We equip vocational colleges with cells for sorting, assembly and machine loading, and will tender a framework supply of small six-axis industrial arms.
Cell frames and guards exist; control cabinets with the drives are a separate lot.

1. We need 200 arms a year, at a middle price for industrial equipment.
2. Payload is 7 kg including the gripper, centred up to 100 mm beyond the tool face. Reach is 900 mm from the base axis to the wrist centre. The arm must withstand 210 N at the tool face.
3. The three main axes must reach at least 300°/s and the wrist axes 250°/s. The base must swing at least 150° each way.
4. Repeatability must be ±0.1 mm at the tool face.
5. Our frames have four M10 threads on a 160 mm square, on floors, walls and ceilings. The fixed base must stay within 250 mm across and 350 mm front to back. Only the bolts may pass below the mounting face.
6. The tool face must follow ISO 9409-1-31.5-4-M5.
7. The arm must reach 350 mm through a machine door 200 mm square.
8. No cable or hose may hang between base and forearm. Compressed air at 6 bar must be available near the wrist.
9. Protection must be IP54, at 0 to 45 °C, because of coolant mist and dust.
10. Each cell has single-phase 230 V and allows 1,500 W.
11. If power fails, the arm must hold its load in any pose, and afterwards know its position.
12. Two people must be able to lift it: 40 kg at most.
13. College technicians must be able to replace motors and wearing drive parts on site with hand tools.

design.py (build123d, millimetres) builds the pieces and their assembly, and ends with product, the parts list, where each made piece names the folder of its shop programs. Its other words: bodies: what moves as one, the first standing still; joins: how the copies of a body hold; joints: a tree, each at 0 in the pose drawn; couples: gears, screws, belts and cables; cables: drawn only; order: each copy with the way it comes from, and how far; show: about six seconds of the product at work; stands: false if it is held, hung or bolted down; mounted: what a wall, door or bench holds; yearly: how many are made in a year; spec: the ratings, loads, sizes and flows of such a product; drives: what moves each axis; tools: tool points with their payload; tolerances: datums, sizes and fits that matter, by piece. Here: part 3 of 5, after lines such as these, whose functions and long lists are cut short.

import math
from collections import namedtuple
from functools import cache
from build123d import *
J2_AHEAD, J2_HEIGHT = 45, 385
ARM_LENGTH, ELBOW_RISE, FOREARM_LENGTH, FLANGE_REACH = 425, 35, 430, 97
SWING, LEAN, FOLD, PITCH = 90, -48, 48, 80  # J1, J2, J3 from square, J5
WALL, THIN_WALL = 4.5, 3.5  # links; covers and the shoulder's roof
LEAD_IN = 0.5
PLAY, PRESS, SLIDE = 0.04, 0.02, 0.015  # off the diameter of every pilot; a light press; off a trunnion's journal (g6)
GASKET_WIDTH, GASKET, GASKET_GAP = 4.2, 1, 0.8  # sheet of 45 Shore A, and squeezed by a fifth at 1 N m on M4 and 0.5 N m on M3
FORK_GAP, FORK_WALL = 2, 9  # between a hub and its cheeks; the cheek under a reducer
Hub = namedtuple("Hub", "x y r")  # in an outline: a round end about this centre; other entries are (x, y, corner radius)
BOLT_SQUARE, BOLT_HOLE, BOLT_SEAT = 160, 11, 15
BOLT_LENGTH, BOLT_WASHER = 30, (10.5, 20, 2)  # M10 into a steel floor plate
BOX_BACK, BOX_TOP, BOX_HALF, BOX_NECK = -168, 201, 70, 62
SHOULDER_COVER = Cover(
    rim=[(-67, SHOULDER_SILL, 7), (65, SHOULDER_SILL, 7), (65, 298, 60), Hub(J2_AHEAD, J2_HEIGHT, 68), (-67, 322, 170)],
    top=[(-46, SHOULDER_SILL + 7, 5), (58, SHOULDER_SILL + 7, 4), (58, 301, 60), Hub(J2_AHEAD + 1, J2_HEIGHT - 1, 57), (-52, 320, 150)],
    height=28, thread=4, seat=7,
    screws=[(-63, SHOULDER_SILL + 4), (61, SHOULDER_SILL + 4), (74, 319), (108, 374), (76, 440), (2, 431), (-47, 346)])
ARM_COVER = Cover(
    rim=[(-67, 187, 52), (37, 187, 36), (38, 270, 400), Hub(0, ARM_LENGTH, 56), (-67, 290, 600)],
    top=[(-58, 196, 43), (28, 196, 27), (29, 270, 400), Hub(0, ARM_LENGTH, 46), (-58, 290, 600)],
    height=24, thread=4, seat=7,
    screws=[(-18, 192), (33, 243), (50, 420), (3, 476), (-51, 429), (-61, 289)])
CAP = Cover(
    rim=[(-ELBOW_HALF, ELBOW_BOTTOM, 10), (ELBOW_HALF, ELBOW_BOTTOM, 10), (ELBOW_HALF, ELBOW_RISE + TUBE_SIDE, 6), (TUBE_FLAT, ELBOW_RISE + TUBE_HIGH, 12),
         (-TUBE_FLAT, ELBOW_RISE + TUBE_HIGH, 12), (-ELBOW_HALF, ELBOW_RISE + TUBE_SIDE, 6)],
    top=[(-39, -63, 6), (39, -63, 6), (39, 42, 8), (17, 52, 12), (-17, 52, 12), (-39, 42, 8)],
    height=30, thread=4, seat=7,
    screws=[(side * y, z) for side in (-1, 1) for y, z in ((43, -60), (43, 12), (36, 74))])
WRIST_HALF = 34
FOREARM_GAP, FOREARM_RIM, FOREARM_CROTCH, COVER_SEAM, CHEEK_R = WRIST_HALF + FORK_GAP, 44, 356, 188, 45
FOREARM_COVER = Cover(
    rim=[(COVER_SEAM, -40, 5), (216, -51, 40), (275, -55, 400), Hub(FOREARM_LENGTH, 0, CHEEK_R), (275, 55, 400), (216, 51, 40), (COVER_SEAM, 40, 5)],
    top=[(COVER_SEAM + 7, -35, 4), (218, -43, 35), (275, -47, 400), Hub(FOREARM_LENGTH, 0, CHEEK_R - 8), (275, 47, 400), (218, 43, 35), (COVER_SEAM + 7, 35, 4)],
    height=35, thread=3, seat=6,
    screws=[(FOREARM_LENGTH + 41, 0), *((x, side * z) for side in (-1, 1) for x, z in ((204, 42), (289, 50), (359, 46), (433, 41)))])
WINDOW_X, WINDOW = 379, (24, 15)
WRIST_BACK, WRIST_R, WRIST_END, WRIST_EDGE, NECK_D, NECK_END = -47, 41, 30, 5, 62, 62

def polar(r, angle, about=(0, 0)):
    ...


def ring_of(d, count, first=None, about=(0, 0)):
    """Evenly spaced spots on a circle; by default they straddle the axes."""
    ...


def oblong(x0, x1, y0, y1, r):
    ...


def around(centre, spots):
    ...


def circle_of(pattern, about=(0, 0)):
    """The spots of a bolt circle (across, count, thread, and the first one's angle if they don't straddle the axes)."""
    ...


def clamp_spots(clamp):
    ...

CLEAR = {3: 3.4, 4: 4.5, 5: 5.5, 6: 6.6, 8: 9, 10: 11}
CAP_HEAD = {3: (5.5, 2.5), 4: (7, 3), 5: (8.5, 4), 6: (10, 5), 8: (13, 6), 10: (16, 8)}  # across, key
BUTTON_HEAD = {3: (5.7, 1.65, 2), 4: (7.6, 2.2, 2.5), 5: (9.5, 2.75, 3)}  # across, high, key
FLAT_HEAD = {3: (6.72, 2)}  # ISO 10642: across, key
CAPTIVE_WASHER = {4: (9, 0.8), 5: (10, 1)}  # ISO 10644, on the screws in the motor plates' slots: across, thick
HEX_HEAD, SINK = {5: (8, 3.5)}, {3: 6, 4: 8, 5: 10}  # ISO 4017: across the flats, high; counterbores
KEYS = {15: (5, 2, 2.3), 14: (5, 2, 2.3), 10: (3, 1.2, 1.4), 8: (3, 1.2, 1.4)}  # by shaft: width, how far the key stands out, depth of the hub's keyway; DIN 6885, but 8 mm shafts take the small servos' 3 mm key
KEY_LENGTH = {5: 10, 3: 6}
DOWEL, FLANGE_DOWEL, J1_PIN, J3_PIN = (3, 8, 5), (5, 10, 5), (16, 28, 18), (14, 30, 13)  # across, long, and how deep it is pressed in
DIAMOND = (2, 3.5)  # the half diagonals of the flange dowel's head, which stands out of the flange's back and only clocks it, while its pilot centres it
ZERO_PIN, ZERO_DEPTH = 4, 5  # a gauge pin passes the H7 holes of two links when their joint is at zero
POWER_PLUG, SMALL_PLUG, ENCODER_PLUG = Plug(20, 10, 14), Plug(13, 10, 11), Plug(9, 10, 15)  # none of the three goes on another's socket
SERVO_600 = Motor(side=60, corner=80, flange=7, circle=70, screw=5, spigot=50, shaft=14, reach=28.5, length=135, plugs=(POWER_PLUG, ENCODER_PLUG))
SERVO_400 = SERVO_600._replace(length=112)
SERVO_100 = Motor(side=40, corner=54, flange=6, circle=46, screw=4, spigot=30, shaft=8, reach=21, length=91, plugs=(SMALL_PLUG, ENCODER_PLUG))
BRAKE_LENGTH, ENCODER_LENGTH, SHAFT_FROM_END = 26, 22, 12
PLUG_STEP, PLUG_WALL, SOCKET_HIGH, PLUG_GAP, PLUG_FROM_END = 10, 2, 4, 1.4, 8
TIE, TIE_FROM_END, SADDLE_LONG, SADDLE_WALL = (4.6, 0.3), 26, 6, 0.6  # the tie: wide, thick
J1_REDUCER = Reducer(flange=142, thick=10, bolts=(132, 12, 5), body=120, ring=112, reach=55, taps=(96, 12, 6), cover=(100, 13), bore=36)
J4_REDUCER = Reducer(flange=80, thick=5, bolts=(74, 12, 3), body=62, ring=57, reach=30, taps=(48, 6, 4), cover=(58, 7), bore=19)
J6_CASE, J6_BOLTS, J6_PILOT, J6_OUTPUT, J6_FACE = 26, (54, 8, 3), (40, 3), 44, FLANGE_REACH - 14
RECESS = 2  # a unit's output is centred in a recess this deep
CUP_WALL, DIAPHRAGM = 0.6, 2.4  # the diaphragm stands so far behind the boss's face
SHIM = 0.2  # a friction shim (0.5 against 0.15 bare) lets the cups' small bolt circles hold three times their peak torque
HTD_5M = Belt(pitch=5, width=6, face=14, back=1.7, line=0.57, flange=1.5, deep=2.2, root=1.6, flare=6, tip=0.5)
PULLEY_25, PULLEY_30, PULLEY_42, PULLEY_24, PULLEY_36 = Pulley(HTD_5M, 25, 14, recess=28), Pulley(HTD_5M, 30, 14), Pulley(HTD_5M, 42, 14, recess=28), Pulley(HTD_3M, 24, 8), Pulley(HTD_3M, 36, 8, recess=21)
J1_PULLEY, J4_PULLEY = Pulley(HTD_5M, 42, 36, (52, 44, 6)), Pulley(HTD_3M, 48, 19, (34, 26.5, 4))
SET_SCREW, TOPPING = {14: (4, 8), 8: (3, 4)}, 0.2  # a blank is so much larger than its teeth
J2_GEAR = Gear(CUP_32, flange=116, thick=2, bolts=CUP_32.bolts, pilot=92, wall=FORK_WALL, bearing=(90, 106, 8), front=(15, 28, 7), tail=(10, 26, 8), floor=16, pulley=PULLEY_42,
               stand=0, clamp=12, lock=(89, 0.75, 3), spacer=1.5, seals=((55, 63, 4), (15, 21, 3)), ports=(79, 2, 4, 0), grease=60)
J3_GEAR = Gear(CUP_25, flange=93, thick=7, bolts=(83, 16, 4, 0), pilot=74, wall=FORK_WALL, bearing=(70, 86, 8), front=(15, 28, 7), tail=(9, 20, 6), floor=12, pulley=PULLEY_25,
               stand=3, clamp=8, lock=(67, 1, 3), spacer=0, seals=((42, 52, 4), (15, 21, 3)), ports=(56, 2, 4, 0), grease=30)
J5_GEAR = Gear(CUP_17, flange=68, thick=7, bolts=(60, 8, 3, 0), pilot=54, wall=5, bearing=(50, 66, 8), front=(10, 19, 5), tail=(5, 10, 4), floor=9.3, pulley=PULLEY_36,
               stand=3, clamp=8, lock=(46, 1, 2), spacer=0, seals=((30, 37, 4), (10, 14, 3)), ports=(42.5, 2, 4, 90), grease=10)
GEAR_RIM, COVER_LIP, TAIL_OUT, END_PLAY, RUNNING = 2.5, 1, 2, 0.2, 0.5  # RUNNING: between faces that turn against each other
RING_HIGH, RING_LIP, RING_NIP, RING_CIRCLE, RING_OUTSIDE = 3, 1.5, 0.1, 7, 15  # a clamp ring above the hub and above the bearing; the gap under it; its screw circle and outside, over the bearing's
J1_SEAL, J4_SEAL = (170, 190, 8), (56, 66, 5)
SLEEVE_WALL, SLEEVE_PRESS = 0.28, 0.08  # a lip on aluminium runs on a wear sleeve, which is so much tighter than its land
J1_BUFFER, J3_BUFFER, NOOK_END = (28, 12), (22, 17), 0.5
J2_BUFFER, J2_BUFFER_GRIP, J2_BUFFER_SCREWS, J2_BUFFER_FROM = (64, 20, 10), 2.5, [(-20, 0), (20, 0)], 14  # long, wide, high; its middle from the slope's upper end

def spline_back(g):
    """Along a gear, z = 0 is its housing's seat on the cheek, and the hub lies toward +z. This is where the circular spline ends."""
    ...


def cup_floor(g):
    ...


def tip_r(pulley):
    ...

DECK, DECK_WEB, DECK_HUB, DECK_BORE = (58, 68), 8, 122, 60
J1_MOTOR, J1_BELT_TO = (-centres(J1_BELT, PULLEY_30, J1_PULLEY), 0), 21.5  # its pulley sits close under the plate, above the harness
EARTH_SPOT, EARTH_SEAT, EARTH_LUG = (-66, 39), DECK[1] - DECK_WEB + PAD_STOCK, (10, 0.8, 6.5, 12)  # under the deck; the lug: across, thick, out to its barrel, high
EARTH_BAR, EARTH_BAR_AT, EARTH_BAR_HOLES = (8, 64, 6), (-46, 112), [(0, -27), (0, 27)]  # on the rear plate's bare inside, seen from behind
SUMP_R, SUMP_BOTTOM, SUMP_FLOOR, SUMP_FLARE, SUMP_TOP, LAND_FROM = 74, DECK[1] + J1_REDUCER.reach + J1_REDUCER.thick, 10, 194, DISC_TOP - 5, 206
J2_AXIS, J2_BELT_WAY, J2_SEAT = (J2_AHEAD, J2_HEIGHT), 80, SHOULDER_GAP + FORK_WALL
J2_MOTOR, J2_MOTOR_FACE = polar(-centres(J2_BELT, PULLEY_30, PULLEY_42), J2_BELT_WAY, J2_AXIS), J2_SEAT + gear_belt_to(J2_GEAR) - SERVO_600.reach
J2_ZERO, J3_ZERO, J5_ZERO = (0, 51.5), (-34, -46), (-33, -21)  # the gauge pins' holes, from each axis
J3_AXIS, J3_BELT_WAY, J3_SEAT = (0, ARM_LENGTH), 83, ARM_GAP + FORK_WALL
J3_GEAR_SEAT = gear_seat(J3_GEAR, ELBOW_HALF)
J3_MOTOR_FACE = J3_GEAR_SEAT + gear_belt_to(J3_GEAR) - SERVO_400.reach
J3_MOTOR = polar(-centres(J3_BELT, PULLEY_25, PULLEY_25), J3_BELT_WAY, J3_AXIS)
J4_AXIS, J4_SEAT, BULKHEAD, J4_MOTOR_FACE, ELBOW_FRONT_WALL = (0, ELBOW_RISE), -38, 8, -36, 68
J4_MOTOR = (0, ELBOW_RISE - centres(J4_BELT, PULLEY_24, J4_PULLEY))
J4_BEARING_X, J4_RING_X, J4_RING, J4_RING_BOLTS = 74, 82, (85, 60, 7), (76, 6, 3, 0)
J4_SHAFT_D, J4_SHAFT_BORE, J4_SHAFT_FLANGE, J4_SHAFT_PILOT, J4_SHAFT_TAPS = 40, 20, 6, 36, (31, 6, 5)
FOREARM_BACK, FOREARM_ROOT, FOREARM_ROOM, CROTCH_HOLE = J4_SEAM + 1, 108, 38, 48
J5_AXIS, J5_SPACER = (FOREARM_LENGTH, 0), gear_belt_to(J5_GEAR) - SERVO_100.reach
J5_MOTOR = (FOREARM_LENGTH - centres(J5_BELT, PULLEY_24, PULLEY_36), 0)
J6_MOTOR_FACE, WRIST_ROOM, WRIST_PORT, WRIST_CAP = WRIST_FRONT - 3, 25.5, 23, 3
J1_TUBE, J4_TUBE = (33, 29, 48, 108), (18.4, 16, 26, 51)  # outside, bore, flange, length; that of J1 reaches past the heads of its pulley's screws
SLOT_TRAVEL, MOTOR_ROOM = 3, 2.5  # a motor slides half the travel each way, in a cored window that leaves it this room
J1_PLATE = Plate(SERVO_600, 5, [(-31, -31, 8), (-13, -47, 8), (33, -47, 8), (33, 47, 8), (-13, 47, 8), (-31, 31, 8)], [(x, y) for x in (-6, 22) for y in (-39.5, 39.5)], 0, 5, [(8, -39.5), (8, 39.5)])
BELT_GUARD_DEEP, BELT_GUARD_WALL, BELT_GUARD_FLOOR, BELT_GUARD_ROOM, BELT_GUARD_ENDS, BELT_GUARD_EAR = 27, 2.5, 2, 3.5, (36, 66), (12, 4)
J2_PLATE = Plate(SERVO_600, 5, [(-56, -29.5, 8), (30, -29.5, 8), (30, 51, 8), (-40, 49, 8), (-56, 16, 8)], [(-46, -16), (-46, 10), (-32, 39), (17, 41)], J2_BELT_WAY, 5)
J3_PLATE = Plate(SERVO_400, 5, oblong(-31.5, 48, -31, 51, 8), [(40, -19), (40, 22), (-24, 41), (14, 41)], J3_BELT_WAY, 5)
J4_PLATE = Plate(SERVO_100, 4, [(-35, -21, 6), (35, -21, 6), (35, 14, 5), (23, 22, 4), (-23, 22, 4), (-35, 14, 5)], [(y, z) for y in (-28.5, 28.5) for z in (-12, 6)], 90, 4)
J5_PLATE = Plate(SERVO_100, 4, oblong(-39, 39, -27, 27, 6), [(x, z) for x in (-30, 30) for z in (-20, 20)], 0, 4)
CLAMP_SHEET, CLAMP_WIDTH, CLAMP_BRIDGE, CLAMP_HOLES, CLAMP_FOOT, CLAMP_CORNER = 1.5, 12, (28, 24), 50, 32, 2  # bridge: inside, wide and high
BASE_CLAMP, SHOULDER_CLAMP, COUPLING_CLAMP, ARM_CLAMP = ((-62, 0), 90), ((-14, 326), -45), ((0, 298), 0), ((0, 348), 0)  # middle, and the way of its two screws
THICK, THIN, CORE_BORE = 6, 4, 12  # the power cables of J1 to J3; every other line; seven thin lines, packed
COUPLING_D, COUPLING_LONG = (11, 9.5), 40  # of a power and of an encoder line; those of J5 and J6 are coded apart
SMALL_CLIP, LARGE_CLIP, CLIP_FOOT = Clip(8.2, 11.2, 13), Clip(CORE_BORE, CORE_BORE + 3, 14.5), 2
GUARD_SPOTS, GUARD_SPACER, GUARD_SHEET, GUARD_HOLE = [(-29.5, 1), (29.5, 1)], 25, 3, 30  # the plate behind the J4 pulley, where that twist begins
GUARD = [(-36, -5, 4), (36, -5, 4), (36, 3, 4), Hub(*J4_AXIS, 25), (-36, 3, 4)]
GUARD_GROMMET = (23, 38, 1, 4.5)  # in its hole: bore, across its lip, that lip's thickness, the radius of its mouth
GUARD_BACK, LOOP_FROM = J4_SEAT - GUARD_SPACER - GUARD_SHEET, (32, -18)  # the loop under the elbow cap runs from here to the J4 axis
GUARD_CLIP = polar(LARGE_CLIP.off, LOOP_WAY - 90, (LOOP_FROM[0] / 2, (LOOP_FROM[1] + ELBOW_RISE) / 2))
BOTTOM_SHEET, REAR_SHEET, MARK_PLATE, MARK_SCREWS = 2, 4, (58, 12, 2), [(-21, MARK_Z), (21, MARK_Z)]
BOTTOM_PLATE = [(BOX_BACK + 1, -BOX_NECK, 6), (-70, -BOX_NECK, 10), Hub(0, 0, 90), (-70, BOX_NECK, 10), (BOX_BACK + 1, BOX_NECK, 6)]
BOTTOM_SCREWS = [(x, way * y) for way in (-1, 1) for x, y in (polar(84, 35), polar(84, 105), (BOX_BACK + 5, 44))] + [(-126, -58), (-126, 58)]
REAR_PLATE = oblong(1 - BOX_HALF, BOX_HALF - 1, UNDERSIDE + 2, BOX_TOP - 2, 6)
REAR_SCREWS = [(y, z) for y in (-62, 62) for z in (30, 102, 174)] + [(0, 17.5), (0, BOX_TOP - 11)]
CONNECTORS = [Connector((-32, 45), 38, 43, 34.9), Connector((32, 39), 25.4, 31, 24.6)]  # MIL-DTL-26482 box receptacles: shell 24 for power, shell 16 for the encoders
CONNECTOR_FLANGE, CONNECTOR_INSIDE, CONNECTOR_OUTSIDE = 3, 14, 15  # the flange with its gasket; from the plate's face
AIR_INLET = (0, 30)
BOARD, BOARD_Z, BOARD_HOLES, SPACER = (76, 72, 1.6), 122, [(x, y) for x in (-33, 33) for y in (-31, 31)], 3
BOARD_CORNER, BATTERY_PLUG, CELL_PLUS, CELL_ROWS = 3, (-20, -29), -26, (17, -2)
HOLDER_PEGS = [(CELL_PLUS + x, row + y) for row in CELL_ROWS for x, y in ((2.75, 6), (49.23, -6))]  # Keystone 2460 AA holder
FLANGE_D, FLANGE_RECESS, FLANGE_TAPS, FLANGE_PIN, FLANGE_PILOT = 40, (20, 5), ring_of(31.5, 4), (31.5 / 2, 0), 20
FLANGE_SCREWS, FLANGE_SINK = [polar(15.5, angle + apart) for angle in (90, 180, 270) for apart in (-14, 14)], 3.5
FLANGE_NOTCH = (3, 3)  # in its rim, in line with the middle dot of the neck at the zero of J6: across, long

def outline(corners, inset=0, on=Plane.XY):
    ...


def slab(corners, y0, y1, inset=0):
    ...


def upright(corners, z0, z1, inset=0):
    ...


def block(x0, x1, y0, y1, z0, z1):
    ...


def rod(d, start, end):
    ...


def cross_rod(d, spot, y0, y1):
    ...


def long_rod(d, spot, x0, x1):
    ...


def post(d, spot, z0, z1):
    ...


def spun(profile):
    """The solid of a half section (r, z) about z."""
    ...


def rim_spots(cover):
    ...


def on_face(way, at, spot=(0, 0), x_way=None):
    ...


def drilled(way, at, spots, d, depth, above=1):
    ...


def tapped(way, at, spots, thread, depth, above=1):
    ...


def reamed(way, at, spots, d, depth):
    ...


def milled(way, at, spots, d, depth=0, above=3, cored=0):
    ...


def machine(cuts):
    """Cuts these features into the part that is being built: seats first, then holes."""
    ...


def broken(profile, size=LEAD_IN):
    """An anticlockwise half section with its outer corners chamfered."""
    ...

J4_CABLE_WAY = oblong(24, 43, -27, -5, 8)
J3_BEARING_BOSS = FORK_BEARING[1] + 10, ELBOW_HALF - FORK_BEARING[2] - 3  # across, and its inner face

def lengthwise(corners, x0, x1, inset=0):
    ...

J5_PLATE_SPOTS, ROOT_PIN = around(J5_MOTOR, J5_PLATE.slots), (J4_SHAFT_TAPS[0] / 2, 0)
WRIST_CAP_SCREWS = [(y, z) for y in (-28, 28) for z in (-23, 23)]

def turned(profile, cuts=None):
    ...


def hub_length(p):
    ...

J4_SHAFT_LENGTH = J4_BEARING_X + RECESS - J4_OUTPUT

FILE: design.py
J4_SHAFT = broken([(J4_SHAFT_BORE / 2, -RECESS), ((J4_SHAFT_PILOT - PLAY) / 2, -RECESS), ((J4_SHAFT_PILOT - PLAY) / 2, 0), (J4_REDUCER.ring / 2, 0), (J4_REDUCER.ring / 2, J4_SHAFT_FLANGE),
                   ((J4_SHAFT_D - PLAY) / 2, J4_SHAFT_FLANGE), ((J4_SHAFT_D - PLAY) / 2, J4_SHAFT_LENGTH), (J4_SHAFT_BORE / 2, J4_SHAFT_LENGTH)])
J4_SHAFT_CUTS = {"bolt holes": drilled("-Z", 0, circle_of(J4_REDUCER.taps), CLEAR[4], J4_SHAFT_FLANGE + 0.5), "forearm threads": tapped("+Z", J4_SHAFT_LENGTH, circle_of(J4_SHAFT_TAPS), 5, 10),
                 "dowel hole": reamed("+Z", J4_SHAFT_LENGTH, [ROOT_PIN], DOWEL[0], DOWEL[2])}


def make_j4_shaft():
    return turned(J4_SHAFT, J4_SHAFT_CUTS)


RING_SINK = 3.5
CLAMP_RING = broken([(J4_RING[1] / 2, 0), ((J4_RING[0] - PLAY) / 2, 0), ((J4_RING[0] - PLAY) / 2, J4_RING[2]), (J4_SEAL[1] / 2, J4_RING[2]),
                     (J4_SEAL[1] / 2, J4_RING[2] - J4_SEAL[2]), (J4_RING[1] / 2, J4_RING[2] - J4_SEAL[2])], 0.3)
CLAMP_RING_CUTS = {"counterbores": milled("+Z", J4_RING[2], circle_of(J4_RING_BOLTS), 6, RING_SINK, above=0.5), "bolt holes": drilled("+Z", J4_RING[2] - RING_SINK, circle_of(J4_RING_BOLTS), CLEAR[3], 4)}


def make_j4_clamp_ring():
    return turned(CLAMP_RING, CLAMP_RING_CUTS)


FLANGE_THICK = FLANGE_REACH - J6_FACE
TOOL_FLANGE = broken([(4, -RECESS), ((FLANGE_PILOT - PLAY) / 2, -RECESS), ((FLANGE_PILOT - PLAY) / 2, 0), ((FLANGE_D - 0.02) / 2, 0), ((FLANGE_D - 0.02) / 2, FLANGE_THICK),
                      (FLANGE_RECESS[0] / 2, FLANGE_THICK), (FLANGE_RECESS[0] / 2, FLANGE_THICK - FLANGE_RECESS[1]), (4, FLANGE_THICK - FLANGE_RECESS[1])])
TOOL_FLANGE_CUTS = {"counterbores": milled("+Z", FLANGE_THICK, FLANGE_SCREWS, 6, FLANGE_SINK, above=0.5),
                    "bolt holes": drilled("+Z", FLANGE_THICK - FLANGE_SINK, FLANGE_SCREWS, CLEAR[3], FLANGE_THICK - FLANGE_SINK + 0.5),
                    "tool threads": tapped("+Z", FLANGE_THICK, FLANGE_TAPS, 5, FLANGE_THICK + 2),
                    "zero notch": milled("+Z", FLANGE_THICK, [(0, FLANGE_D / 2)], *FLANGE_NOTCH, above=0.5),
                    "pin hole": reamed("+Z", FLANGE_THICK, [FLANGE_PIN], 5, FLANGE_THICK + 1)}


def make_tool_flange():
    return turned(TOOL_FLANGE, TOOL_FLANGE_CUTS)


def tube_profile(tube):
    """z = 0 is the back of the flange, which a reducer traps."""
    outside, bore, flange, length = tube
    return broken([(bore / 2, 0), (flange / 2 - 0.05, 0), (flange / 2 - 0.05, 2), (outside / 2, 2), (outside / 2, length), (bore / 2, length)], 0.4)


def make_j1_cable_tube():
    return turned(tube_profile(J1_TUBE))


def make_j4_cable_tube():
    return turned(tube_profile(J4_TUBE))


def pulley_profile(p):
    """The blank; z = 0 is the back of the flange. The two pulleys of a stage face opposite ways, so their flanges guide its pair of belts from both sides."""
    blank_r, rim, flange, top, bore = tip_r(p) + TOPPING, math.ceil(tip_r(p) + p.belt.back + 0.8), p.belt.flange, p.belt.flange + p.belt.face, p.bore / 2
    recess, floor = (p.hub[0], top - RECESS) if p.hub else (p.recess, hub_length(p))
    inside = [(recess / 2, top), (recess / 2, floor), (bore, floor)] if recess else [(bore, top)]
    return broken([(bore, 0), (rim, 0), (rim, flange), (blank_r, flange), (blank_r, top), *inside], 0.3)


def set_screw_spot(p):
    return 0, (p.belt.flange + hub_length(p)) / 2


def pulley_cuts(p):
    if p.hub:
        return {"bolt holes": drilled("-Z", 0, ring_of(*p.hub[1:]), CLEAR[3], p.belt.flange + p.belt.face - RECESS + 0.5)}
    thread, middle, mouth = SET_SCREW[p.bore][0], [set_screw_spot(p)], tip_r(p)
    if mouth - p.bore / 2 > 5 * thread:  # too deep to tap all the way
        return {"set screw's way": drilled("+X", mouth, middle, CLEAR[thread], mouth - p.bore / 2 - 3 * thread), "set screw thread": tapped("+X", p.bore / 2 + 3 * thread, middle, thread, 3 * thread)}
    return {"set screw thread": tapped("+X", mouth, middle, thread, round(mouth - p.bore / 2))}


def groove(p):
    """One pitch of the teeth about the x axis, anticlockwise: arcs of three points and straight flanks of two."""
    b, r = p.belt, tip_r(p)
    along, into, root = Vector(polar(1, b.flare)), Vector(polar(1, b.flare + 90)), Vector(r - b.deep + b.root, 0)
    start = root + into * (b.root + b.tip)
    centre = start + along * (math.sqrt(start.dot(along) ** 2 - start.length ** 2 + (r - b.tip) ** 2) - start.dot(along))  # of the tip's rounding
    flank, crest, middle = centre - into * b.tip, centre.normalized() * r, Vector(polar(r, 180 / p.teeth))
    half = [[root + into * b.root, flank], [flank, centre + (centre.normalized() - into).normalized() * b.tip, crest], [crest, (crest + middle).normalized() * r, middle]]
    half = [[(v.X, v.Y) for v in run] for run in half]
    other = [[(x, -y) for x, y in run[::-1]] for run in half[::-1]]
    return [*other, [other[-1][-1], (r - b.deep, 0), half[0][0]], *half]


def pulley(p):
    pitch = [Edge.make_line(*run) if len(run) == 2 else Edge.make_three_point_arc(*run) for run in groove(p)]
    with BuildPart() as part:
        add(turned(pulley_profile(p), pulley_cuts(p)))
        with BuildSketch(Plane.XY.offset(p.belt.flange)):
            Circle(tip_r(p) + 2 * TOPPING)
            add(Face(Wire([edge.rotate(Axis.Z, 360 * k / p.teeth) for k in range(p.teeth) for edge in pitch])), mode=Mode.SUBTRACT)
        extrude(amount=p.belt.face, mode=Mode.SUBTRACT)
        if not p.hub:
            width, _, deep = KEYS[p.bore]
            Box(p.bore / 2 + deep, width, 60, align=(Align.MIN, Align.CENTER, Align.CENTER), mode=Mode.SUBTRACT)
    return part.part


def make_pulley_24():
    return pulley(PULLEY_24)


def make_pulley_25():
    return pulley(PULLEY_25)


def make_pulley_30():
    return pulley(PULLEY_30)


def make_pulley_36():
    return pulley(PULLEY_36)


def make_pulley_42():
    return pulley(PULLEY_42)


def make_j1_pulley():
    return pulley(J1_PULLEY)


def make_j4_pulley():
    return pulley(J4_PULLEY)


# ================================================================ sheet pieces: a laser-cut blank on z = 0, then its drilled holes
def blank(corners, holes=()):
    """holes: (spots, diameter) pairs."""
    with BuildSketch() as sketch:
        add(Face(outline(corners)))
        for spots, d in holes:
            with Locations(*spots):
                Circle(d / 2, mode=Mode.SUBTRACT)
    return sketch.sketch


def sheet(flat, thick, cuts=None):
    with BuildPart() as part:
        extrude(flat, thick, dir=(0, 0, 1))
        machine(cuts or {})
    return part.part


def plate_blank(p):
    with BuildSketch() as sketch:
        add(Face(outline(p.corners)))
        Circle(p.motor.spigot / 2 + 0.15, mode=Mode.SUBTRACT)
        with Locations(*p.slots):
            SlotOverall(CLEAR[p.screw] + SLOT_TRAVEL, CLEAR[p.screw], rotation=p.way, mode=Mode.SUBTRACT)
    return sketch.sketch


def plate_cuts(p):
    cuts = {"motor threads": tapped("+Z", p.thick, ring_of(p.motor.circle, 4), p.motor.screw, p.thick + 2)}
    return cuts | ({"guard threads": tapped("+Z", p.thick, p.taps, 4, p.thick + 2)} if p.taps else {})


def motor_plate(p):
    return sheet(plate_blank(p), p.thick, plate_cuts(p))


def make_j1_motor_plate():
    return motor_plate(J1_PLATE)


def make_j2_motor_plate():
    return motor_plate(J2_PLATE)


def make_j3_motor_plate():
    return motor_plate(J3_PLATE)


def make_j4_motor_plate():
    return motor_plate(J4_PLATE)


def make_j5_motor_plate():
    return motor_plate(J5_PLATE)


GUARD_CUTS = {"clip thread": tapped("+Z", GUARD_SHEET, [(-GUARD_CLIP[0], GUARD_CLIP[1])], 4, GUARD_SHEET + 1.5)}


def guard_blank():
    """Seen from behind."""
    return blank(GUARD, [(GUARD_SPOTS, CLEAR[4]), ([J4_AXIS], GUARD_HOLE)])


def make_j4_guard():
    return sheet(guard_blank(), GUARD_SHEET, GUARD_CUTS)


def bottom_plate_blank():
    return blank(BOTTOM_PLATE, [(BOTTOM_SCREWS, CLEAR[4]), (clamp_spots(BASE_CLAMP), 4)])


def make_bottom_plate():
    return sheet(bottom_plate_blank(), BOTTOM_SHEET)


BOARD_SPOTS = around((0, BOARD_Z), BOARD_HOLES)
CONNECTOR_SPOTS = [spot for c in CONNECTORS for spot in ring_of(c.holes * math.sqrt(2), 4, about=c.at)]
REAR_PLATE_CUTS = {"connector and board threads": tapped("+Z", REAR_SHEET, CONNECTOR_SPOTS + BOARD_SPOTS, 3, REAR_SHEET + 1), "air inlet thread": tapped("+Z", REAR_SHEET, [AIR_INLET], 8, REAR_SHEET + 3),
                   "earth bar threads": tapped("+Z", REAR_SHEET, around(EARTH_BAR_AT, EARTH_BAR_HOLES), 4, REAR_SHEET + 1.5)}


def rear_plate_blank():
    return blank(REAR_PLATE, [(REAR_SCREWS, CLEAR[4]), *(([c.at], c.barrel + 0.5) for c in CONNECTORS)])


def make_rear_plate():
    return sheet(rear_plate_blank(), REAR_SHEET, REAR_PLATE_CUTS)


def zero_plate_blank():
    long, high, _ = MARK_PLATE
    return blank(oblong(-long / 2, long / 2, -high / 2, high / 2, 4), [([(y, 0) for y, z in MARK_SCREWS], CLEAR[3])]) - Face(outline([Hub(0, -1.5, 2), Hub(0, 1.5, 2)]))


def make_zero_plate():
    return sheet(zero_plate_blank(), MARK_PLATE[2])


WRIST_CAP_RIM = oblong(1 - WRIST_HALF, WRIST_HALF - 1, 0.5 - WRIST_END, WRIST_END - 0.5, 6)


def wrist_cap_blank():
    return blank(WRIST_CAP_RIM, [(WRIST_CAP_SCREWS, CLEAR[3])])


def make_wrist_cap():
    return sheet(wrist_cap_blank(), WRIST_CAP)


def band(rim, spots, thread, inset=0.3):
    """A gasket: narrow, so that its screws can squeeze it, with a lobe round each of them."""
    with BuildSketch() as sketch:
        add(Face(outline(rim, inset)))
        add(Face(outline(rim, inset + GASKET_WIDTH)), mode=Mode.SUBTRACT)
        with Locations(*spots):
            Circle(thread + 0.5)
            Circle(CLEAR[thread] / 2, mode=Mode.SUBTRACT)
    return sketch.sketch


def gasket_blank(cover):
    return band(cover.rim, rim_spots(cover), cover.thread)


def rear_gasket_blank():
    return band(REAR_PLATE, REAR_SCREWS, 4, inset=4)


def wrist_gasket_blank():
    return band(WRIST_CAP_RIM, WRIST_CAP_SCREWS, 3)


def make_wrist_gasket():
    return sheet(wrist_gasket_blank(), GASKET)


def make_shoulder_gasket():
    return sheet(gasket_blank(SHOULDER_COVER), GASKET)


def make_arm_gasket():
    return sheet(gasket_blank(ARM_COVER), GASKET)


def make_forearm_gasket():
    return sheet(gasket_blank(FOREARM_COVER), GASKET)


def make_cap_gasket():
    return sheet(gasket_blank(CAP), GASKET)


def make_rear_gasket():
    return sheet(rear_gasket_blank(), GASKET)


def make_cable_clamp():
    t, half, high = CLAMP_SHEET, CLAMP_BRIDGE[0] / 2, CLAMP_BRIDGE[1]
    right = [(half, high, t), (half, 0, 2 * t), (CLAMP_FOOT, 0, 0), (CLAMP_FOOT, t, 0), (half + t, t, t), (half + t, high + t, 2 * t)]
    corners = right + [(-x, z, r) for x, z, r in right[::-1]]
    with BuildPart() as part:
        with BuildSketch(Plane.XZ) as section:
            Polygon(*(c[:2] for c in corners), align=None)
            for x, z, r in corners:
                if r:
                    fillet(section.vertices().sort_by_distance((x, z, 0))[0], r)
        extrude(amount=CLAMP_WIDTH / 2, both=True)
        ends = part.edges().filter_by(Axis.Z).group_by(Axis.X)
        fillet(ends[0] + ends[-1], CLAMP_CORNER)
        with Locations(*clamp_spots(((0, 0), 0))):
            Cylinder(CLEAR[4] / 2, 10, mode=Mode.SUBTRACT)
    return part.part


def make_j1_belt_guard():
    """Printed. z = 0 is the motor plate's underside, on the motor's axis.."""
    grow = HTD_5M.back + BELT_GUARD_ROOM + BELT_GUARD_WALL
    loop, (ear, ear_thick) = [Hub(0, 0, round(tip_r(PULLEY_30) + grow)), Hub(-J1_MOTOR[0], 0, round(tip_r(J1_PULLEY) + grow))], BELT_GUARD_EAR
    (floor_end, side_end), floor = BELT_GUARD_ENDS, BELT_GUARD_FLOOR - BELT_GUARD_DEEP
    with BuildPart() as part:
        add(upright(loop, -BELT_GUARD_DEEP, 0))
        fillet(part.edges().group_by(Axis.Z)[0], BELT_GUARD_FLOOR)
        add(upright([Hub(*spot, ear / 2) for spot in J1_PLATE.taps], -ear_thick, 0))
        add([upright(loop, floor, 0, BELT_GUARD_WALL), block(side_end, 200, -60, 60, -40, 0)], mode=Mode.SUBTRACT)
        add(block(floor_end, 200, -60, 60, -40, floor + BELT_GUARD_FLOOR), mode=Mode.SUBTRACT)
        with Locations(*J1_PLATE.taps):
            Hole(CLEAR[4] / 2)
    return part.part


def make_battery_board():
    return sheet(blank(oblong(-BOARD[0] / 2, BOARD[0] / 2, -BOARD[1] / 2, BOARD[1] / 2, BOARD_CORNER), [(BOARD_HOLES, 3.2), (HOLDER_PEGS, 2.64)]), BOARD[2])


# ================================================================ bought parts
def ring(bore, outside, width):
    return spun([(bore / 2, 0), (outside / 2, 0), (outside / 2, width), (bore / 2, width)])


@cache
def screw(standard, thread, length):
    r, tip = thread / 2, min(0.12 * thread, 0.6)
    shank = [(0, -length), (r - tip, -length), (r, tip - length), (r, 0)]
    if standard == "ISO4762":
        (across_head, key), high = CAP_HEAD[thread], thread
        head = [(across_head / 2, 0), (across_head / 2, 0.9 * high), (0.45 * across_head, high)]
    elif standard == "ISO7380":
        across_head, high, key = BUTTON_HEAD[thread]
        head = [(across_head / 2, 0), (across_head / 2, 0.15 * high), (0.45 * across_head, 0.45 * high), (0.35 * across_head, 0.8 * high), (0.22 * across_head, high)]
    elif standard == "ISO10642":
        (across_head, key), high = FLAT_HEAD[thread], 0
        shank, head = [*shank[:-1], (r, r - across_head / 2)], [(across_head / 2, 0)]
    else:
        head, high, key = [], 0, HEX_HEAD[thread][0] if standard == "ISO4017" else r
    with BuildPart() as part:
        add(spun([*shank, *head, (0, high)]))
        with BuildSketch(Plane.XY.offset(high)):
            RegularPolygon(key / 2, 6, major_radius=False)
        if standard == "ISO4017":
            extrude(amount=HEX_HEAD[thread][1])
        else:
            extrude(amount=-(0.4 if standard == "ISO10642" else 0.55) * (high or thread), mode=Mode.SUBTRACT)
    return part.part


@cache
def washer_screw(standard, thread, length):
    """z = 0 is the face of its captive washer."""
    outside, thick = CAPTIVE_WASHER[thread]
    with BuildPart() as part:
        add(screw(standard, thread, length).moved(Pos(0, 0, thick)))
        with BuildSketch():
            Circle(outside / 2)
        extrude(amount=thick)
    return part.part


def dowel(size):
    """z = 0 is the end that is pressed in."""
    return spun(broken([(0, 0), (size[0] / 2, 0), (size[0] / 2, size[1]), (0, size[1])], size[0] / 10))


def diamond_pin(size):
    """A dowel whose shank is a press fit (p6), and whose head is a sliding fit and relieved along x."""
    (d, long, deep), (narrow, wide) = size, DIAMOND
    with BuildPart() as part:
        add(dowel((d + PRESS, long)))
        with BuildSketch(Plane.XY.offset(deep)):
            Circle(d)
            Polygon((narrow, 0), (0, wide), (-narrow, 0), (0, -wide), align=None, mode=Mode.SUBTRACT)
        extrude(amount=long - deep, mode=Mode.SUBTRACT)
        add(ring(d - SLIDE, 2 * d, long - deep).moved(Pos(0, 0, deep)), mode=Mode.SUBTRACT)
    return part.part


def parallel_key(width):
    """DIN 6885 A, lying along x."""
    with BuildPart() as part:
        with BuildSketch():
            SlotOverall(KEY_LENGTH[width] - 0.1, width - 0.02)
        extrude(amount=width)
    return part.part


def make_lock_nut():
    with BuildPart() as part:
        with BuildSketch():
            RegularPolygon(3.5, 6, major_radius=False)
        extrude(amount=3.2)
        add(post(6.6, (0, 0), 0, 5))
        add(post(4, (0, 0), 0, 5), mode=Mode.SUBTRACT)
    return part.part


def boss_holes(cup, z0, z1):
    return [post(CLEAR[cup.taps[2]], spot, z0, z1) for spot in circle_of(cup.taps)] + [post(DOWEL[0] + PLAY / 2, (cup.pin / 2, 0), z0, z1)]


def friction_shim(g):
    with BuildPart() as part:
        add(ring(g.cup.boss[1] + 0.2, g.cup.boss[0], SHIM))
        add(boss_holes(g.cup, 0, SHIM), mode=Mode.SUBTRACT)
    return part.part


def cup_r(cup):
    """A size is the teeth's diameter in tenths of an inch."""
    return round(cup.size * 1.27, 1)


def cup_flexspline(g):
    """In its gear's frame. The teeth are left off, and the clamp ring is drawn as part of the boss."""
    (boss, bore, thick), r, face, mouth = g.cup.boss, cup_r(g.cup), cup_floor(g) - SHIM, spline_back(g) + COVER_LIP
    back, inner, hole = face - DIAPHRAGM, face - DIAPHRAGM - CUP_WALL, (bore + PLAY / 2) / 2
    with BuildPart() as part:
        add(spun([(hole, face - thick), (boss / 2 + 0.5, face - thick), (boss / 2 + 0.5, inner), (r - CUP_WALL, inner), (r - CUP_WALL, mouth), (r, mouth), (r, back), (boss / 2, back), (boss / 2, face), (hole, face)]))
        add(boss_holes(g.cup, face - thick, face), mode=Mode.SUBTRACT)
    return part.part


def cup_circular_spline(g):
    (spigot, high), bore, rim, back = g.cup.spigot, cup_r(g.cup) + 0.1, g.cup.outside / 2, spline_back(g)
    with BuildPart() as part:
        add(spun(broken([(bore, back), (spigot / 2, back), (spigot / 2, back + high), (rim, back + high), (rim, -g.thick), (bore, -g.thick)], 0.3)))
        add([post(CLEAR[g.cup.bolts[2]], spot, back + high, -g.thick) for spot in circle_of(g.cup.bolts)], mode=Mode.SUBTRACT)
    return part.part


def cup_wave_generator(g):
    """In its shaft's frame. The cam is drawn round and in one with its bearing."""
    (wide, hub, long), bore, r, (width, _, deep) = g.cup.cam, g.front[0] / 2, cup_r(g.cup) - CUP_WALL - 0.1, KEYS[g.front[0]]
    with BuildPart() as part:
        add(spun([(bore, -long), (hub / 2, -long), (hub / 2, -RUNNING - wide), (r, -RUNNING - wide), (r, -RUNNING), (bore + 1.4, -RUNNING), (bore + 1.4, 0), (bore, 0)]))
        add(block(0, bore + deep, -width / 2, width / 2, -long, 0), mode=Mode.SUBTRACT)
    return part.part


def key_on(shaft, z0, z1):
    width, proud, _ = KEYS[shaft]
    return block(0, shaft / 2 + proud, 0.01 - width / 2, width / 2 - 0.01, z0, z1)


def plug_seats(m):
    """The power and the encoder socket, on the step of a motor's rear cap."""
    return [Pos(way * (other.wide + PLUG_GAP) / 2, m.side / 2 - PLUG_STEP, PLUG_FROM_END - m.length) for way, other in zip((-1, 1), m.plugs[::-1])]


def socket(plug, less=0):
    wide, long = (size / 2 - PLUG_WALL - less for size in (plug.wide, plug.long))
    return block(-wide, wide, 0, SOCKET_HIGH, -long, long)


def corner_relief(m):
    return ring_of(m.circle, 4)[0][0] - CAP_HEAD[m.screw][0] / 2 - 0.6


def motor_section(m, z):
    """The square frame at the height z, its corners relieved for the heads of the fixing screws."""
    relief = corner_relief(m)
    with BuildSketch(Plane.XY.offset(z)) as section:
        Rectangle(m.side, m.side)
        with GridLocations(2 * relief + 20, 2 * relief + 20, 2, 2):
            RectangleRounded(20, 20, 3, mode=Mode.SUBTRACT)
    return section.sketch


@cache
def motor_stator(m):
    """z = 0 is the mounting face."""
    back = ENCODER_LENGTH + BRAKE_LENGTH - m.length
    with BuildPart() as part:
        with BuildSketch():
            Rectangle(m.side, m.side)
            Circle(m.corner / 2, mode=Mode.INTERSECT)
            with Locations(*ring_of(m.circle, 4)):
                Circle(CLEAR[m.screw] / 2, mode=Mode.SUBTRACT)
        extrude(amount=-m.flange)
        extrude(motor_section(m, back), amount=-m.flange - back)
        add(spun(broken([(0, 0), (m.spigot / 2 - 0.01, 0), (m.spigot / 2 - 0.01, 2.5), (0, 2.5)])))
        add([post(m.shaft + 0.1, (0, 0), back, 3), post(0.6 * m.side + 1, (0, 0), back, -12)], mode=Mode.SUBTRACT)
    return part.part


@cache
def motor_brake(m):
    back = ENCODER_LENGTH - m.length
    with BuildPart() as part:
        extrude(motor_section(m, back), amount=BRAKE_LENGTH)
        add(post(m.shaft + 0.1, (0, 0), back, back + BRAKE_LENGTH), mode=Mode.SUBTRACT)
    return part.part


@cache
def motor_encoder(m):
    """The rear cap, with the sockets on its step."""
    half = m.side / 2
    with BuildPart() as part:
        extrude(motor_section(m, -m.length), amount=ENCODER_LENGTH)
        add([block(-half, half, half - PLUG_STEP, half, -m.length, 2 * PLUG_FROM_END - m.length), post(m.shaft + 0.1, (0, 0), SHAFT_FROM_END - 1 - m.length, 0)], mode=Mode.SUBTRACT)
        add([seat * socket(plug) for seat, plug in zip(plug_seats(m), m.plugs)])
    return part.part


@cache
def motor_rotor(m):
    r, magnets = m.shaft / 2 - 0.005, 0.3 * m.side
    end, back = SHAFT_FROM_END - m.length, ENCODER_LENGTH + BRAKE_LENGTH + 1 - m.length
    with BuildPart() as part:
        add(spun([(0, end), (r, end), (r, back), (magnets, back), (magnets, -13), (r, -13), (r, m.reach - LEAD_IN), (r - LEAD_IN, m.reach), (0, m.reach)]))
        add(key_on(m.shaft, 0.25 * m.reach, m.reach - 1))
    return part.part


def motor_plug(plug):
    with BuildPart() as part:
        Box(*plug, align=(Align.CENTER, Align.MIN, Align.CENTER))
        add(socket(plug, 0.03), mode=Mode.SUBTRACT)  # it grips the socket
    return part.part


def lead_spots(m):
    """The power and the encoder lead as they lie along a motor's side: diameter and place."""
    sizes = THICK if m.plugs[0] == POWER_PLUG else THIN, THIN
    return [(d, (seat.position.X, m.side / 2 + SADDLE_WALL + d / 2)) for d, seat in zip(sizes, plug_seats(m))]


def saddle_size(m):
    """Half its width, and its top."""
    return max(abs(x) + d / 2 for d, (x, _) in lead_spots(m)) + 2, max(y + d / 2 for d, (_, y) in lead_spots(m)) + SADDLE_WALL

def lead_saddle(m):
    """In its motor's frame, as the tie squeezes it."""
    (half, top), z = saddle_size(m), TIE_FROM_END - m.length - SADDLE_LONG / 2
    return block(-half, half, m.side / 2, top, z, z + SADDLE_LONG) - [post(d, spot, z, z + SADDLE_LONG) for d, spot in lead_spots(m)]


def lead_tie(m):
    """In its motor's frame. Its lock lies in a relieved corner of the frame, and is left off."""
    (half, top), edge, flat, (wide, thick) = saddle_size(m), m.side / 2, corner_relief(m), TIE
    right = [(flat, -edge), (edge, -flat), (edge, flat), (half, top)]
    with BuildPart() as part:
        with BuildSketch(Plane.XY.offset(TIE_FROM_END - m.length)):
            inside = Polygon(*right, *((-x, y) for x, y in right[::-1]), align=None)
            offset(amount=thick)
            add(inside, mode=Mode.SUBTRACT)
        extrude(amount=wide / 2, both=True)
    return part.part


def gear_zone(u):
    """Inside a reducer: the radius of its teeth, where they begin and end, and the depth of its output threads."""
    deep = 1.5 * u.taps[2] + 1
    return 0.4 * u.body, 4 - u.cover[1], u.reach - deep - 2, deep


def flexspline(u, passes):
    """The flanged part of a reducer with its bearing's outer ring; z = 0 is the flange's seat, and the output lies toward +z."""
    teeth, back, front, _ = gear_zone(u)
    body, end, cover = (u.body - PLAY) / 2, u.reach - RECESS - 1, (u.cover[0] - PLAY) / 2
    with BuildPart() as part:
        add(spun(broken([(passes / 2 + 0.1, -u.cover[1]), (cover, -u.cover[1]), (cover, -u.thick), (u.flange / 2, -u.thick), (u.flange / 2, 0), (body, 0), (body, end), (u.ring / 2 + 0.05, end),
                         (u.ring / 2 + 0.05, front - 0.2), (teeth + 0.2, front - 0.2), (teeth + 0.2, back - 0.5), (passes / 2 + 0.1, back - 0.5)])))
        add([post(CLEAR[u.bolts[2]], spot, -u.thick, 0) for spot in circle_of(u.bolts)], mode=Mode.SUBTRACT)
    return part.part


def circular_spline(u, steps):
    """steps: the diameters and depths of its central bore, from the face."""
    teeth, back, front, deep = gear_zone(u)
    r, bore = (u.ring - PLAY) / 2, []
    for (d, to), (_, start) in zip(steps, [(0, 0), *steps]):
        bore += [(d / 2, u.reach - start), (d / 2, u.reach - to if to else front)]
    with BuildPart() as part:
        add(spun(broken([(teeth - 2, back), (teeth, back), (teeth, front), (r, front), (r, u.reach), *bore, (teeth - 2, front)], 0.4)))
        add([post(u.taps[2], spot, u.reach - deep, u.reach) for spot in circle_of(u.taps)], mode=Mode.SUBTRACT)
    return part.part


def wave_generator(u, p, end):
    """Its hollow shaft runs to z = end, where it carries the pulley p."""
    teeth, back, front, _ = gear_zone(u)
    r, way = (p.hub[0] - PLAY) / 2, math.copysign(1, end)
    z0, z1 = sorted((end, back if end > 0 else front - 1))
    with BuildPart() as part:
        add(spun(broken([(u.bore / 2, z0), (r, z0), (r, z1), (u.bore / 2, z1)])))
        add(ring(2 * r - 2, 2 * teeth - 4.2, min(10, front - back - 2)).moved(Pos(0, 0, back + 0.5)))
        add([post(3, spot, end, end - way * 8) for spot in ring_of(*p.hub[1:])], mode=Mode.SUBTRACT)
    return part.part


J6_BORE, J6_BACK = J6_OUTPUT + 0.1, J6_FACE - NECK_END - 9  # z = 0 on the neck's end


def make_j6_circular_spline():
    pilot, r = (J6_PILOT[0] - PLAY) / 2, NECK_D / 2
    with BuildPart() as part:
        add(spun(broken([(8.1, -J6_PILOT[1]), (pilot, -J6_PILOT[1]), (pilot, 0), (r, 0), (r, J6_CASE), (J6_BORE / 2, J6_CASE), (J6_BORE / 2, J6_BACK - 0.2), (18.2, J6_BACK - 0.2), (18.2, 0.5), (8.1, 0.5)])))
        add([post(CLEAR[3], spot, 0, J6_CASE) for spot in circle_of(J6_BOLTS)] + [post(4, spot, 0, J6_CASE) for spot in ring_of(NECK_D + 1.6, J6_BOLTS[1], 0)], mode=Mode.SUBTRACT)
    return part.part


def make_j6_flexspline():
    face, r = J6_FACE - NECK_END, (J6_OUTPUT - PLAY) / 2
    with BuildPart() as part:
        add(spun([(17, 1), (18, 1), (18, J6_BACK), (r, J6_BACK), (r, face), (FLANGE_PILOT / 2, face), (FLANGE_PILOT / 2, face - RECESS - 0.5), (0, face - RECESS - 0.5), (0, J6_BACK), (17, J6_BACK)]))
        add([*(post(3, spot, face - 7, face) for spot in FLANGE_SCREWS), post(FLANGE_DOWEL[0], FLANGE_PIN, face - FLANGE_DOWEL[2] - 1, face)], mode=Mode.SUBTRACT)
    return part.part


def make_j6_wave_generator():
    """It is captive in its unit, and the motor's keyed shaft slides into it."""
    bore, (width, _, deep), end = SERVO_100.shaft / 2 + 0.005, KEYS[SERVO_100.shaft], J6_BACK - 0.2
    with BuildPart() as part:
        add(spun([(bore, -8), (8, -8), (8, 0.7), (16.9, 0.7), (16.9, end), (bore, end)]))
        add(block(0, bore + deep, -width / 2, width / 2, -8, end), mode=Mode.SUBTRACT)
    return part.part


@cache
def bearing_rings(size):
    """Inner and outer ring. Balls and seals are drawn as part of the outer one, and run in the inner one's race."""
    bore, outside, width = size
    section = (outside - bore) / 2
    land, lip = bore / 2 + 0.32 * section, outside / 2 - 0.42 * section

    def race(r):
        return [(r, 0.25 * width), (r - 0.12 * section, 0.35 * width), (r - 0.12 * section, 0.65 * width), (r, 0.75 * width)]
    inner = [(bore / 2, 0), (land, 0), *race(land), (land, width), (bore / 2, width)]
    outer = [(land + 0.05, 0.3), (lip, 0.3), (lip, 0), (outside / 2, 0), (outside / 2, width), (lip, width), (lip, width - 0.3), (land + 0.05, width - 0.3), *race(land + 0.05)[::-1]]
    return spun(broken(inner, 0.3)), spun(broken(outer, 0.3))


def lip_seal(size):
    """z = 0 is its closed face, which looks outward."""
    lip, outside, width = size[0] / 2 + SLEEVE_WALL, size[1] / 2 + 0.15, size[2]  # its rubber jacket is oversize, as in DIN 3760
    return spun([(lip + 0.8, 0), (outside, 0), (outside, width), (outside - 1.5, width), (outside - 1.5, 1.5), (lip + 1.8, 1.5), (lip + 1.8, width - 1), (lip + 0.8, width - 1), (lip - 0.2, width - 2)])


def slim_seal(size, sleeve=0):
    """A seal of low section, without a garter spring; z = 0 is its closed face."""
    lip, outside, width = size[0] / 2 + sleeve, size[1] / 2 + 0.1, size[2]
    return spun([(lip + 0.5, 0), (outside, 0), (outside, width), (outside - 0.7, width), (outside - 0.7, 1), (lip + 0.9, 1), (lip + 0.9, width - 0.5), (lip + 0.3, width - 0.5), (lip - 0.15, width - 1.2)])


def wear_sleeve(seal, over):
    """z = 0 is the end with the lead-in, which enters the seal first."""
    r, wide = (seal[0] - SLEEVE_PRESS) / 2, seal[2] + over
    return spun([(r, 0), (r + SLEEVE_WALL / 3, 0), (r + SLEEVE_WALL, 1), (r + SLEEVE_WALL, wide), (r, wide)])


def toothed_belt(small, large, a, b):
    """Round the pulleys at a and b, in a motor's frame: of the two, the one farther from the motor. Its teeth are left off."""
    belt, loop, play = small.belt, [Hub(*a, tip_r(small)), Hub(*b, tip_r(large))], (small.belt.face - 2 * small.belt.width) / 3
    return upright(loop, -play - belt.width, -play, -belt.back) - upright(loop, -belt.face, 0)


def make_j1_buffer():
    """A cap on the stop pin."""
    (d, high), pin, deep = J1_BUFFER, J1_PIN[0] / 2 - 0.1, J1_PIN[1] - J1_PIN[2]
    return spun([(pin, 0), (d / 2, 0), (d / 2, high - 1.5), (d / 2 - 1.5, high), (0, high), (0, deep), (pin, deep)])


def make_j2_buffer():
    long, wide, high = J2_BUFFER
    with BuildPart() as part:
        with BuildSketch():
            RectangleRounded(long, wide, 2)
        extrude(amount=high)
        with Locations(*((*spot, high) for spot in J2_BUFFER_SCREWS)):
            CounterBoreHole(CLEAR[4] / 2, SINK[4] / 2 + 0.5, high - J2_BUFFER_GRIP)
    return part.part


def make_j3_buffer():
    """A sleeve on the stop pin."""
    (d, high), pin = J3_BUFFER, J3_PIN[0] / 2 - 0.1
    return spun([(pin, 0), (d / 2, 0), (d / 2, high - 1.5), (d / 2 - 1.5, high), (pin, high)])


def make_j3_stop_pin():
    """With the M8 thread by which it is pulled."""
    return dowel(J3_PIN) - post(8, (0, 0), J3_PIN[1] - 12, J3_PIN[1])


def make_zero_plug():
    r = ZERO_PIN / 2 + 0.1
    return spun([(0, -4), (r - 0.5, -4), (r, -3), (r, 0), (r + 1.5, 0), (r + 1.5, 1.5), (0, 1.5)])


def connector(c):
    r, face = c.barrel / 2, CONNECTOR_FLANGE + 3
    with BuildPart() as part:
        with BuildSketch():
            RectangleRounded(c.flange, c.flange, 3)
            with GridLocations(c.holes, c.holes, 2, 2):
                Circle(CLEAR[3] / 2, mode=Mode.SUBTRACT)
        extrude(amount=CONNECTOR_FLANGE)
        add(spun([(0, -CONNECTOR_INSIDE), (r, -CONNECTOR_INSIDE), (r, CONNECTOR_OUTSIDE), (r - 2, CONNECTOR_OUTSIDE), (r - 2, face), (0, face)]))
        add(block(r - 4, r - 1, -1.5, 1.5, face - 1, CONNECTOR_OUTSIDE - 1))
    return part.part


def make_earth_lug():
    across_ring, thick, out, high = EARTH_LUG
    with BuildPart() as part:
        add([post(across_ring, (0, 0), 0, thick), block(0, out + thick / 2, -2, 2, 0, thick), block(out - thick / 2, out + thick / 2, -2, 2, 0, 4), post(4, (out, 0), 3, high)])
        add(post(5.3, (0, 0), 0, thick), mode=Mode.SUBTRACT)
    return part.part


def make_earth_bar():
    """Its terminals are left off."""
    with BuildPart() as part:
        Box(*EARTH_BAR, align=(Align.CENTER, Align.CENTER, Align.MIN))
        with Locations(*EARTH_BAR_HOLES):
            Hole(CLEAR[4] / 2)
    return part.part


def clamp_liner(holes):
    """As it is squeezed between a clamp's bridge and what that holds: holes are (diameter, spot) pairs."""
    wide, high = CLAMP_BRIDGE
    with BuildPart() as part:
        add(slab(oblong(-wide / 2, wide / 2, 0, high, CLAMP_SHEET), -CLAMP_WIDTH / 2, CLAMP_WIDTH / 2))
        add([cross_rod(d, spot, -CLAMP_WIDTH, CLAMP_WIDTH) for d, spot in holes], mode=Mode.SUBTRACT)
    return part.part


def make_elbow_grommet():
    """As it is squeezed between the bulkhead's opening and the boss of the J3 bearing."""
    across_boss, face = J3_BEARING_BOSS
    return lengthwise(J4_CABLE_WAY, J4_MOTOR_FACE, J4_SEAT + BULKHEAD) - [long_rod(CORE_BORE, LOOP_FROM, J4_SEAT, 0), cross_rod(across_boss, (0, 0), face, 60)]


def make_guard_grommet():
    """z = 0 is the guard's back; the harness bends over its rounded mouth."""
    (bore, lip, thick, mouth), hole, front = GUARD_GROMMET, GUARD_HOLE / 2 + 0.2, -GUARD_SHEET - 0.7
    with BuildPart() as part:
        with BuildSketch(Plane.XZ) as section:
            Polygon((bore / 2, front), (hole, front), (hole + 1, -GUARD_SHEET), (hole, -GUARD_SHEET), (hole, 0), (lip / 2, 0), (lip / 2, thick), (bore / 2, thick), align=None)
            fillet(section.vertices().sort_by_distance((bore / 2, thick, 0))[0], mouth)
        revolve(axis=Axis.Z)
    return part.part


def harness_coupling(joint, k):
    """Plug and socket, mated. One groove marks the coding of J5, and two that of J6."""
    r, half = COUPLING_D[k] / 2, COUPLING_LONG / 2
    body = spun([(0, -half), (r - 2, -half), (r, 6 - half), (r, half - 6), (r - 2, half), (0, half)])
    return body - [ring(2 * r - 1, 2 * r + 1, 1).moved(Pos(0, 0, z)) for z in {"J5": [9], "J6": [9, 11]}[joint]]


def make_air_fitting():
    return spun([(1.25, -9), (2, -9), (2, -5), (4, -5), (4, 0), (6, 0), (6, 2), (5, 2.5), (2, 2.5), (2, -2), (1.25, -2)])


def make_window_plug():
    """z = 0 is the cover's crown, whose wall lies in the groove between the two lips."""
    with BuildPart() as part:
        for grow, low, high in ((2, 0, 0.6), (0.4, -THIN_WALL - 0.3, 0), (1.8, -THIN_WALL - 1.5, -THIN_WALL - 0.3)):
            with BuildSketch(Plane.XY.offset(low)):
                SlotOverall(WINDOW[0] + grow, WINDOW[1] + grow)
            extrude(amount=high - low)
        with BuildSketch(Plane.XY.offset(-1)):
            SlotOverall(WINDOW[0] - 4, WINDOW[1] - 4)
        extrude(amount=2, mode=Mode.SUBTRACT)
    return part.part


def make_sealing_cap():
    """Oversize for a cored hole, with a barb behind the wall."""
    r, behind = CROTCH_HOLE / 2 + 1, -WALL - 0.8
    return spun([(0, -1.5), (r - 4, -1.5), (r - 4, behind - 2.5), (r - 1.5, behind - 2.5), (r + 0.5, behind), (r, behind), (r, 0), (r + 2, 0), (r + 2, 1), (0, 1)])


def loop_height(clip):
    return clip.outside / 2 + 0.2


def cable_clip(clip):
    """Its loop lies along x."""
    ends = [(x, -clip.off, loop_height(clip)) for x in (-5, 5)]
    with BuildPart() as part:
        add([block(-5, 5, -clip.off, 5, 0, CLIP_FOOT), rod(clip.outside, *ends)])
        add([post(CLEAR[4], (0, 0), 0, CLIP_FOOT), rod(clip.bore, *ends)], mode=Mode.SUBTRACT)
    return part.part


# ================================================================ where things are
SHOULDER = Pos(0, 0, BOLT_LENGTH - BOLT_WASHER[2] - BOLT_SEAT)  # the floor plate's top face; the bolts' tips are the lowest points
BASE = SHOULDER * Rot(0, 0, -SWING)
ARM = SHOULDER * Pos(J2_AHEAD, 0, J2_HEIGHT) * Rot(0, LEAN, 0)
ELBOW = ARM * Pos(0, 0, ARM_LENGTH) * Rot(0, FOLD, 0)
FOREARM = ELBOW * Pos(0, 0, ELBOW_RISE)
WRIST = FOREARM * Pos(FOREARM_LENGTH, 0, 0) * Rot(0, PITCH, 0)
LINKS = {"base": BASE, "shoulder": SHOULDER, "upper arm": ARM, "elbow": ELBOW, "forearm": FOREARM, "wrist": WRIST, "flange": WRIST}
LEFT, REAR = (-1, 0, 0), (0, -1, 0)  # the x of a left cover, and of what is fitted from behind

# motors' faces, z along the shaft; each turned so that its plugs face its cables
J1_FACE, J2_FACE, J3_FACE = BASE * on_face("-Z", DECK[0], J1_MOTOR), SHOULDER * on_face("-Y", -J2_MOTOR_FACE, J2_MOTOR), ARM * on_face("-Y", -J3_MOTOR_FACE, J3_MOTOR)
J4_FACE, J5_FACE, J6_FACE_AT = ELBOW * on_face("-X", J4_MOTOR_FACE, J4_MOTOR, REAR), FOREARM * on_face("-Y", -FOREARM_RIM - J5_SPACER, J5_MOTOR), WRIST * on_face("+X", J6_MOTOR_FACE)
MOTORS = {"J1": (SERVO_600, J1_FACE * Rot(0, 0, 90)), "J2": (SERVO_600, J2_FACE), "J3": (SERVO_400, J3_FACE * Rot(0, 0, 180)),
          "J4": (SERVO_100, J4_FACE), "J5": (SERVO_100, J5_FACE * Rot(0, 0, 90)), "J6": (SERVO_100, J6_FACE_AT * Rot(0, 0, -90))}
# belt stages: the motor's face, the two pulleys, and where the reducer's axis lies on that face
STAGES = {"J1": (J1_FACE, PULLEY_30, J1_PULLEY, (-J1_MOTOR[0], 0)), "J2": (J2_FACE, PULLEY_30, PULLEY_42, (J2_AXIS[0] - J2_MOTOR[0], J2_AXIS[1] - J2_MOTOR[1])),
          "J3": (J3_FACE, PULLEY_25, PULLEY_25, (-J3_MOTOR[0], ARM_LENGTH - J3_MOTOR[1])), "J4": (J4_FACE, PULLEY_24, J4_PULLEY, (0, ELBOW_RISE - J4_MOTOR[1])),
          "J5": (J5_FACE, PULLEY_24, PULLEY_36, (FOREARM_LENGTH - J5_MOTOR[0], 0))}
BELT_TO = {joint: MOTORS[joint][0].reach for joint in STAGES} | {"J1": J1_BELT_TO}  # from the motor's face to the far end of the teeth
# reducers' flange seats, z toward the output: on the link before the joint, and on the link after it
J1_AT = [link * on_face("-Z", SUMP_BOTTOM - J1_REDUCER.thick) for link in (BASE, SHOULDER)]
J2_AT = SHOULDER * on_face("+Y", -J2_SEAT, J2_AXIS), ARM * on_face("+Y", -J2_SEAT)
J3_AT = ARM * on_face("+Y", -J3_GEAR_SEAT, J3_AXIS), ELBOW * on_face("+Y", -J3_GEAR_SEAT)
J4_AT = FOREARM * on_face("+X", J4_SEAT)
J5_AT = FOREARM * on_face("+Y", -FOREARM_RIM, J5_AXIS), WRIST * on_face("+Y", -FOREARM_RIM)
J6_AT = WRIST * on_face("+X", NECK_END)
# the joints that lie in forks: the gear, where it sits on the fork and on the hub, and their links
Fork = namedtuple("Fork", "gear on_fork on_hub fork hub")
FORKS = {"J2": Fork(J2_GEAR, *J2_AT, "shoulder", "upper arm"), "J3": Fork(J3_GEAR, *J3_AT, "upper arm", "elbow"), "J5": Fork(J5_GEAR, *J5_AT, "forearm", "wrist")}
SPLINE_END = {joint: f.on_fork * Pos(0, 0, spline_back(f.gear)) for joint, f in FORKS.items()}
SHAFT_AT = {joint: at * Pos(0, 0, COVER_LIP) * Rot(180, 0, 0) for joint, at in SPLINE_END.items()}
CUP_FLOOR = {joint: f.on_hub * Pos(0, 0, cup_floor(f.gear)) for joint, f in FORKS.items()}
RING_AT = {joint: f.on_hub * Pos(0, 0, f.gear.wall + FORK_GAP) for joint, f in FORKS.items()}
OUTPUT_AT = {joint: at * Pos(0, 0, RING_LIP) for joint, at in RING_AT.items()}
TIED = "J3", "J4", "J6"  # their leads cross a joint and are tied to the motor; those of J2 and J5 pass a clamp of the motor's link
TAIL_AT = {joint: at * Pos(0, 0, -TAIL_OUT) for joint, at in CUP_FLOOR.items()}
ZERO_PLUGS = [SHOULDER * on_face("+Y", J2_SEAT, *around(J2_AXIS, [J2_ZERO])), ARM * on_face("+Y", J3_SEAT, *around(J3_AXIS, [J3_ZERO])), FOREARM * on_face("+Y", FOREARM_RIM, *around(J5_AXIS, [J5_ZERO]))]
REAR_AT = BASE * on_face("-X", BOX_BACK - GASKET_GAP, x_way=REAR)
REAR_FACE = BOX_BACK - GASKET_GAP - REAR_SHEET
BOARD_X = BOX_BACK - GASKET_GAP + SPACER
SQUEEZE = Pos(0, 0, (GASKET_GAP - GASKET) / 2)


def driving_pulley(joint):
    belt = STAGES[joint][1].belt
    return MOTORS[joint][1] * Pos(0, 0, BELT_TO[joint] - belt.face - belt.flange)


def driven_pulley(joint):
    face, _, p, spot = STAGES[joint]
    return face * Pos(*spot, BELT_TO[joint] + p.belt.flange) * Rot(180, 0, 0)


def input_end(joint, seat):
    """Where a unit's hollow shaft ends, in the unit's own frame."""
    p = STAGES[joint][2]
    return round((seat.inverse() * driven_pulley(joint) * Pos(0, 0, p.belt.flange + p.belt.face - RECESS)).position.Z, 2)
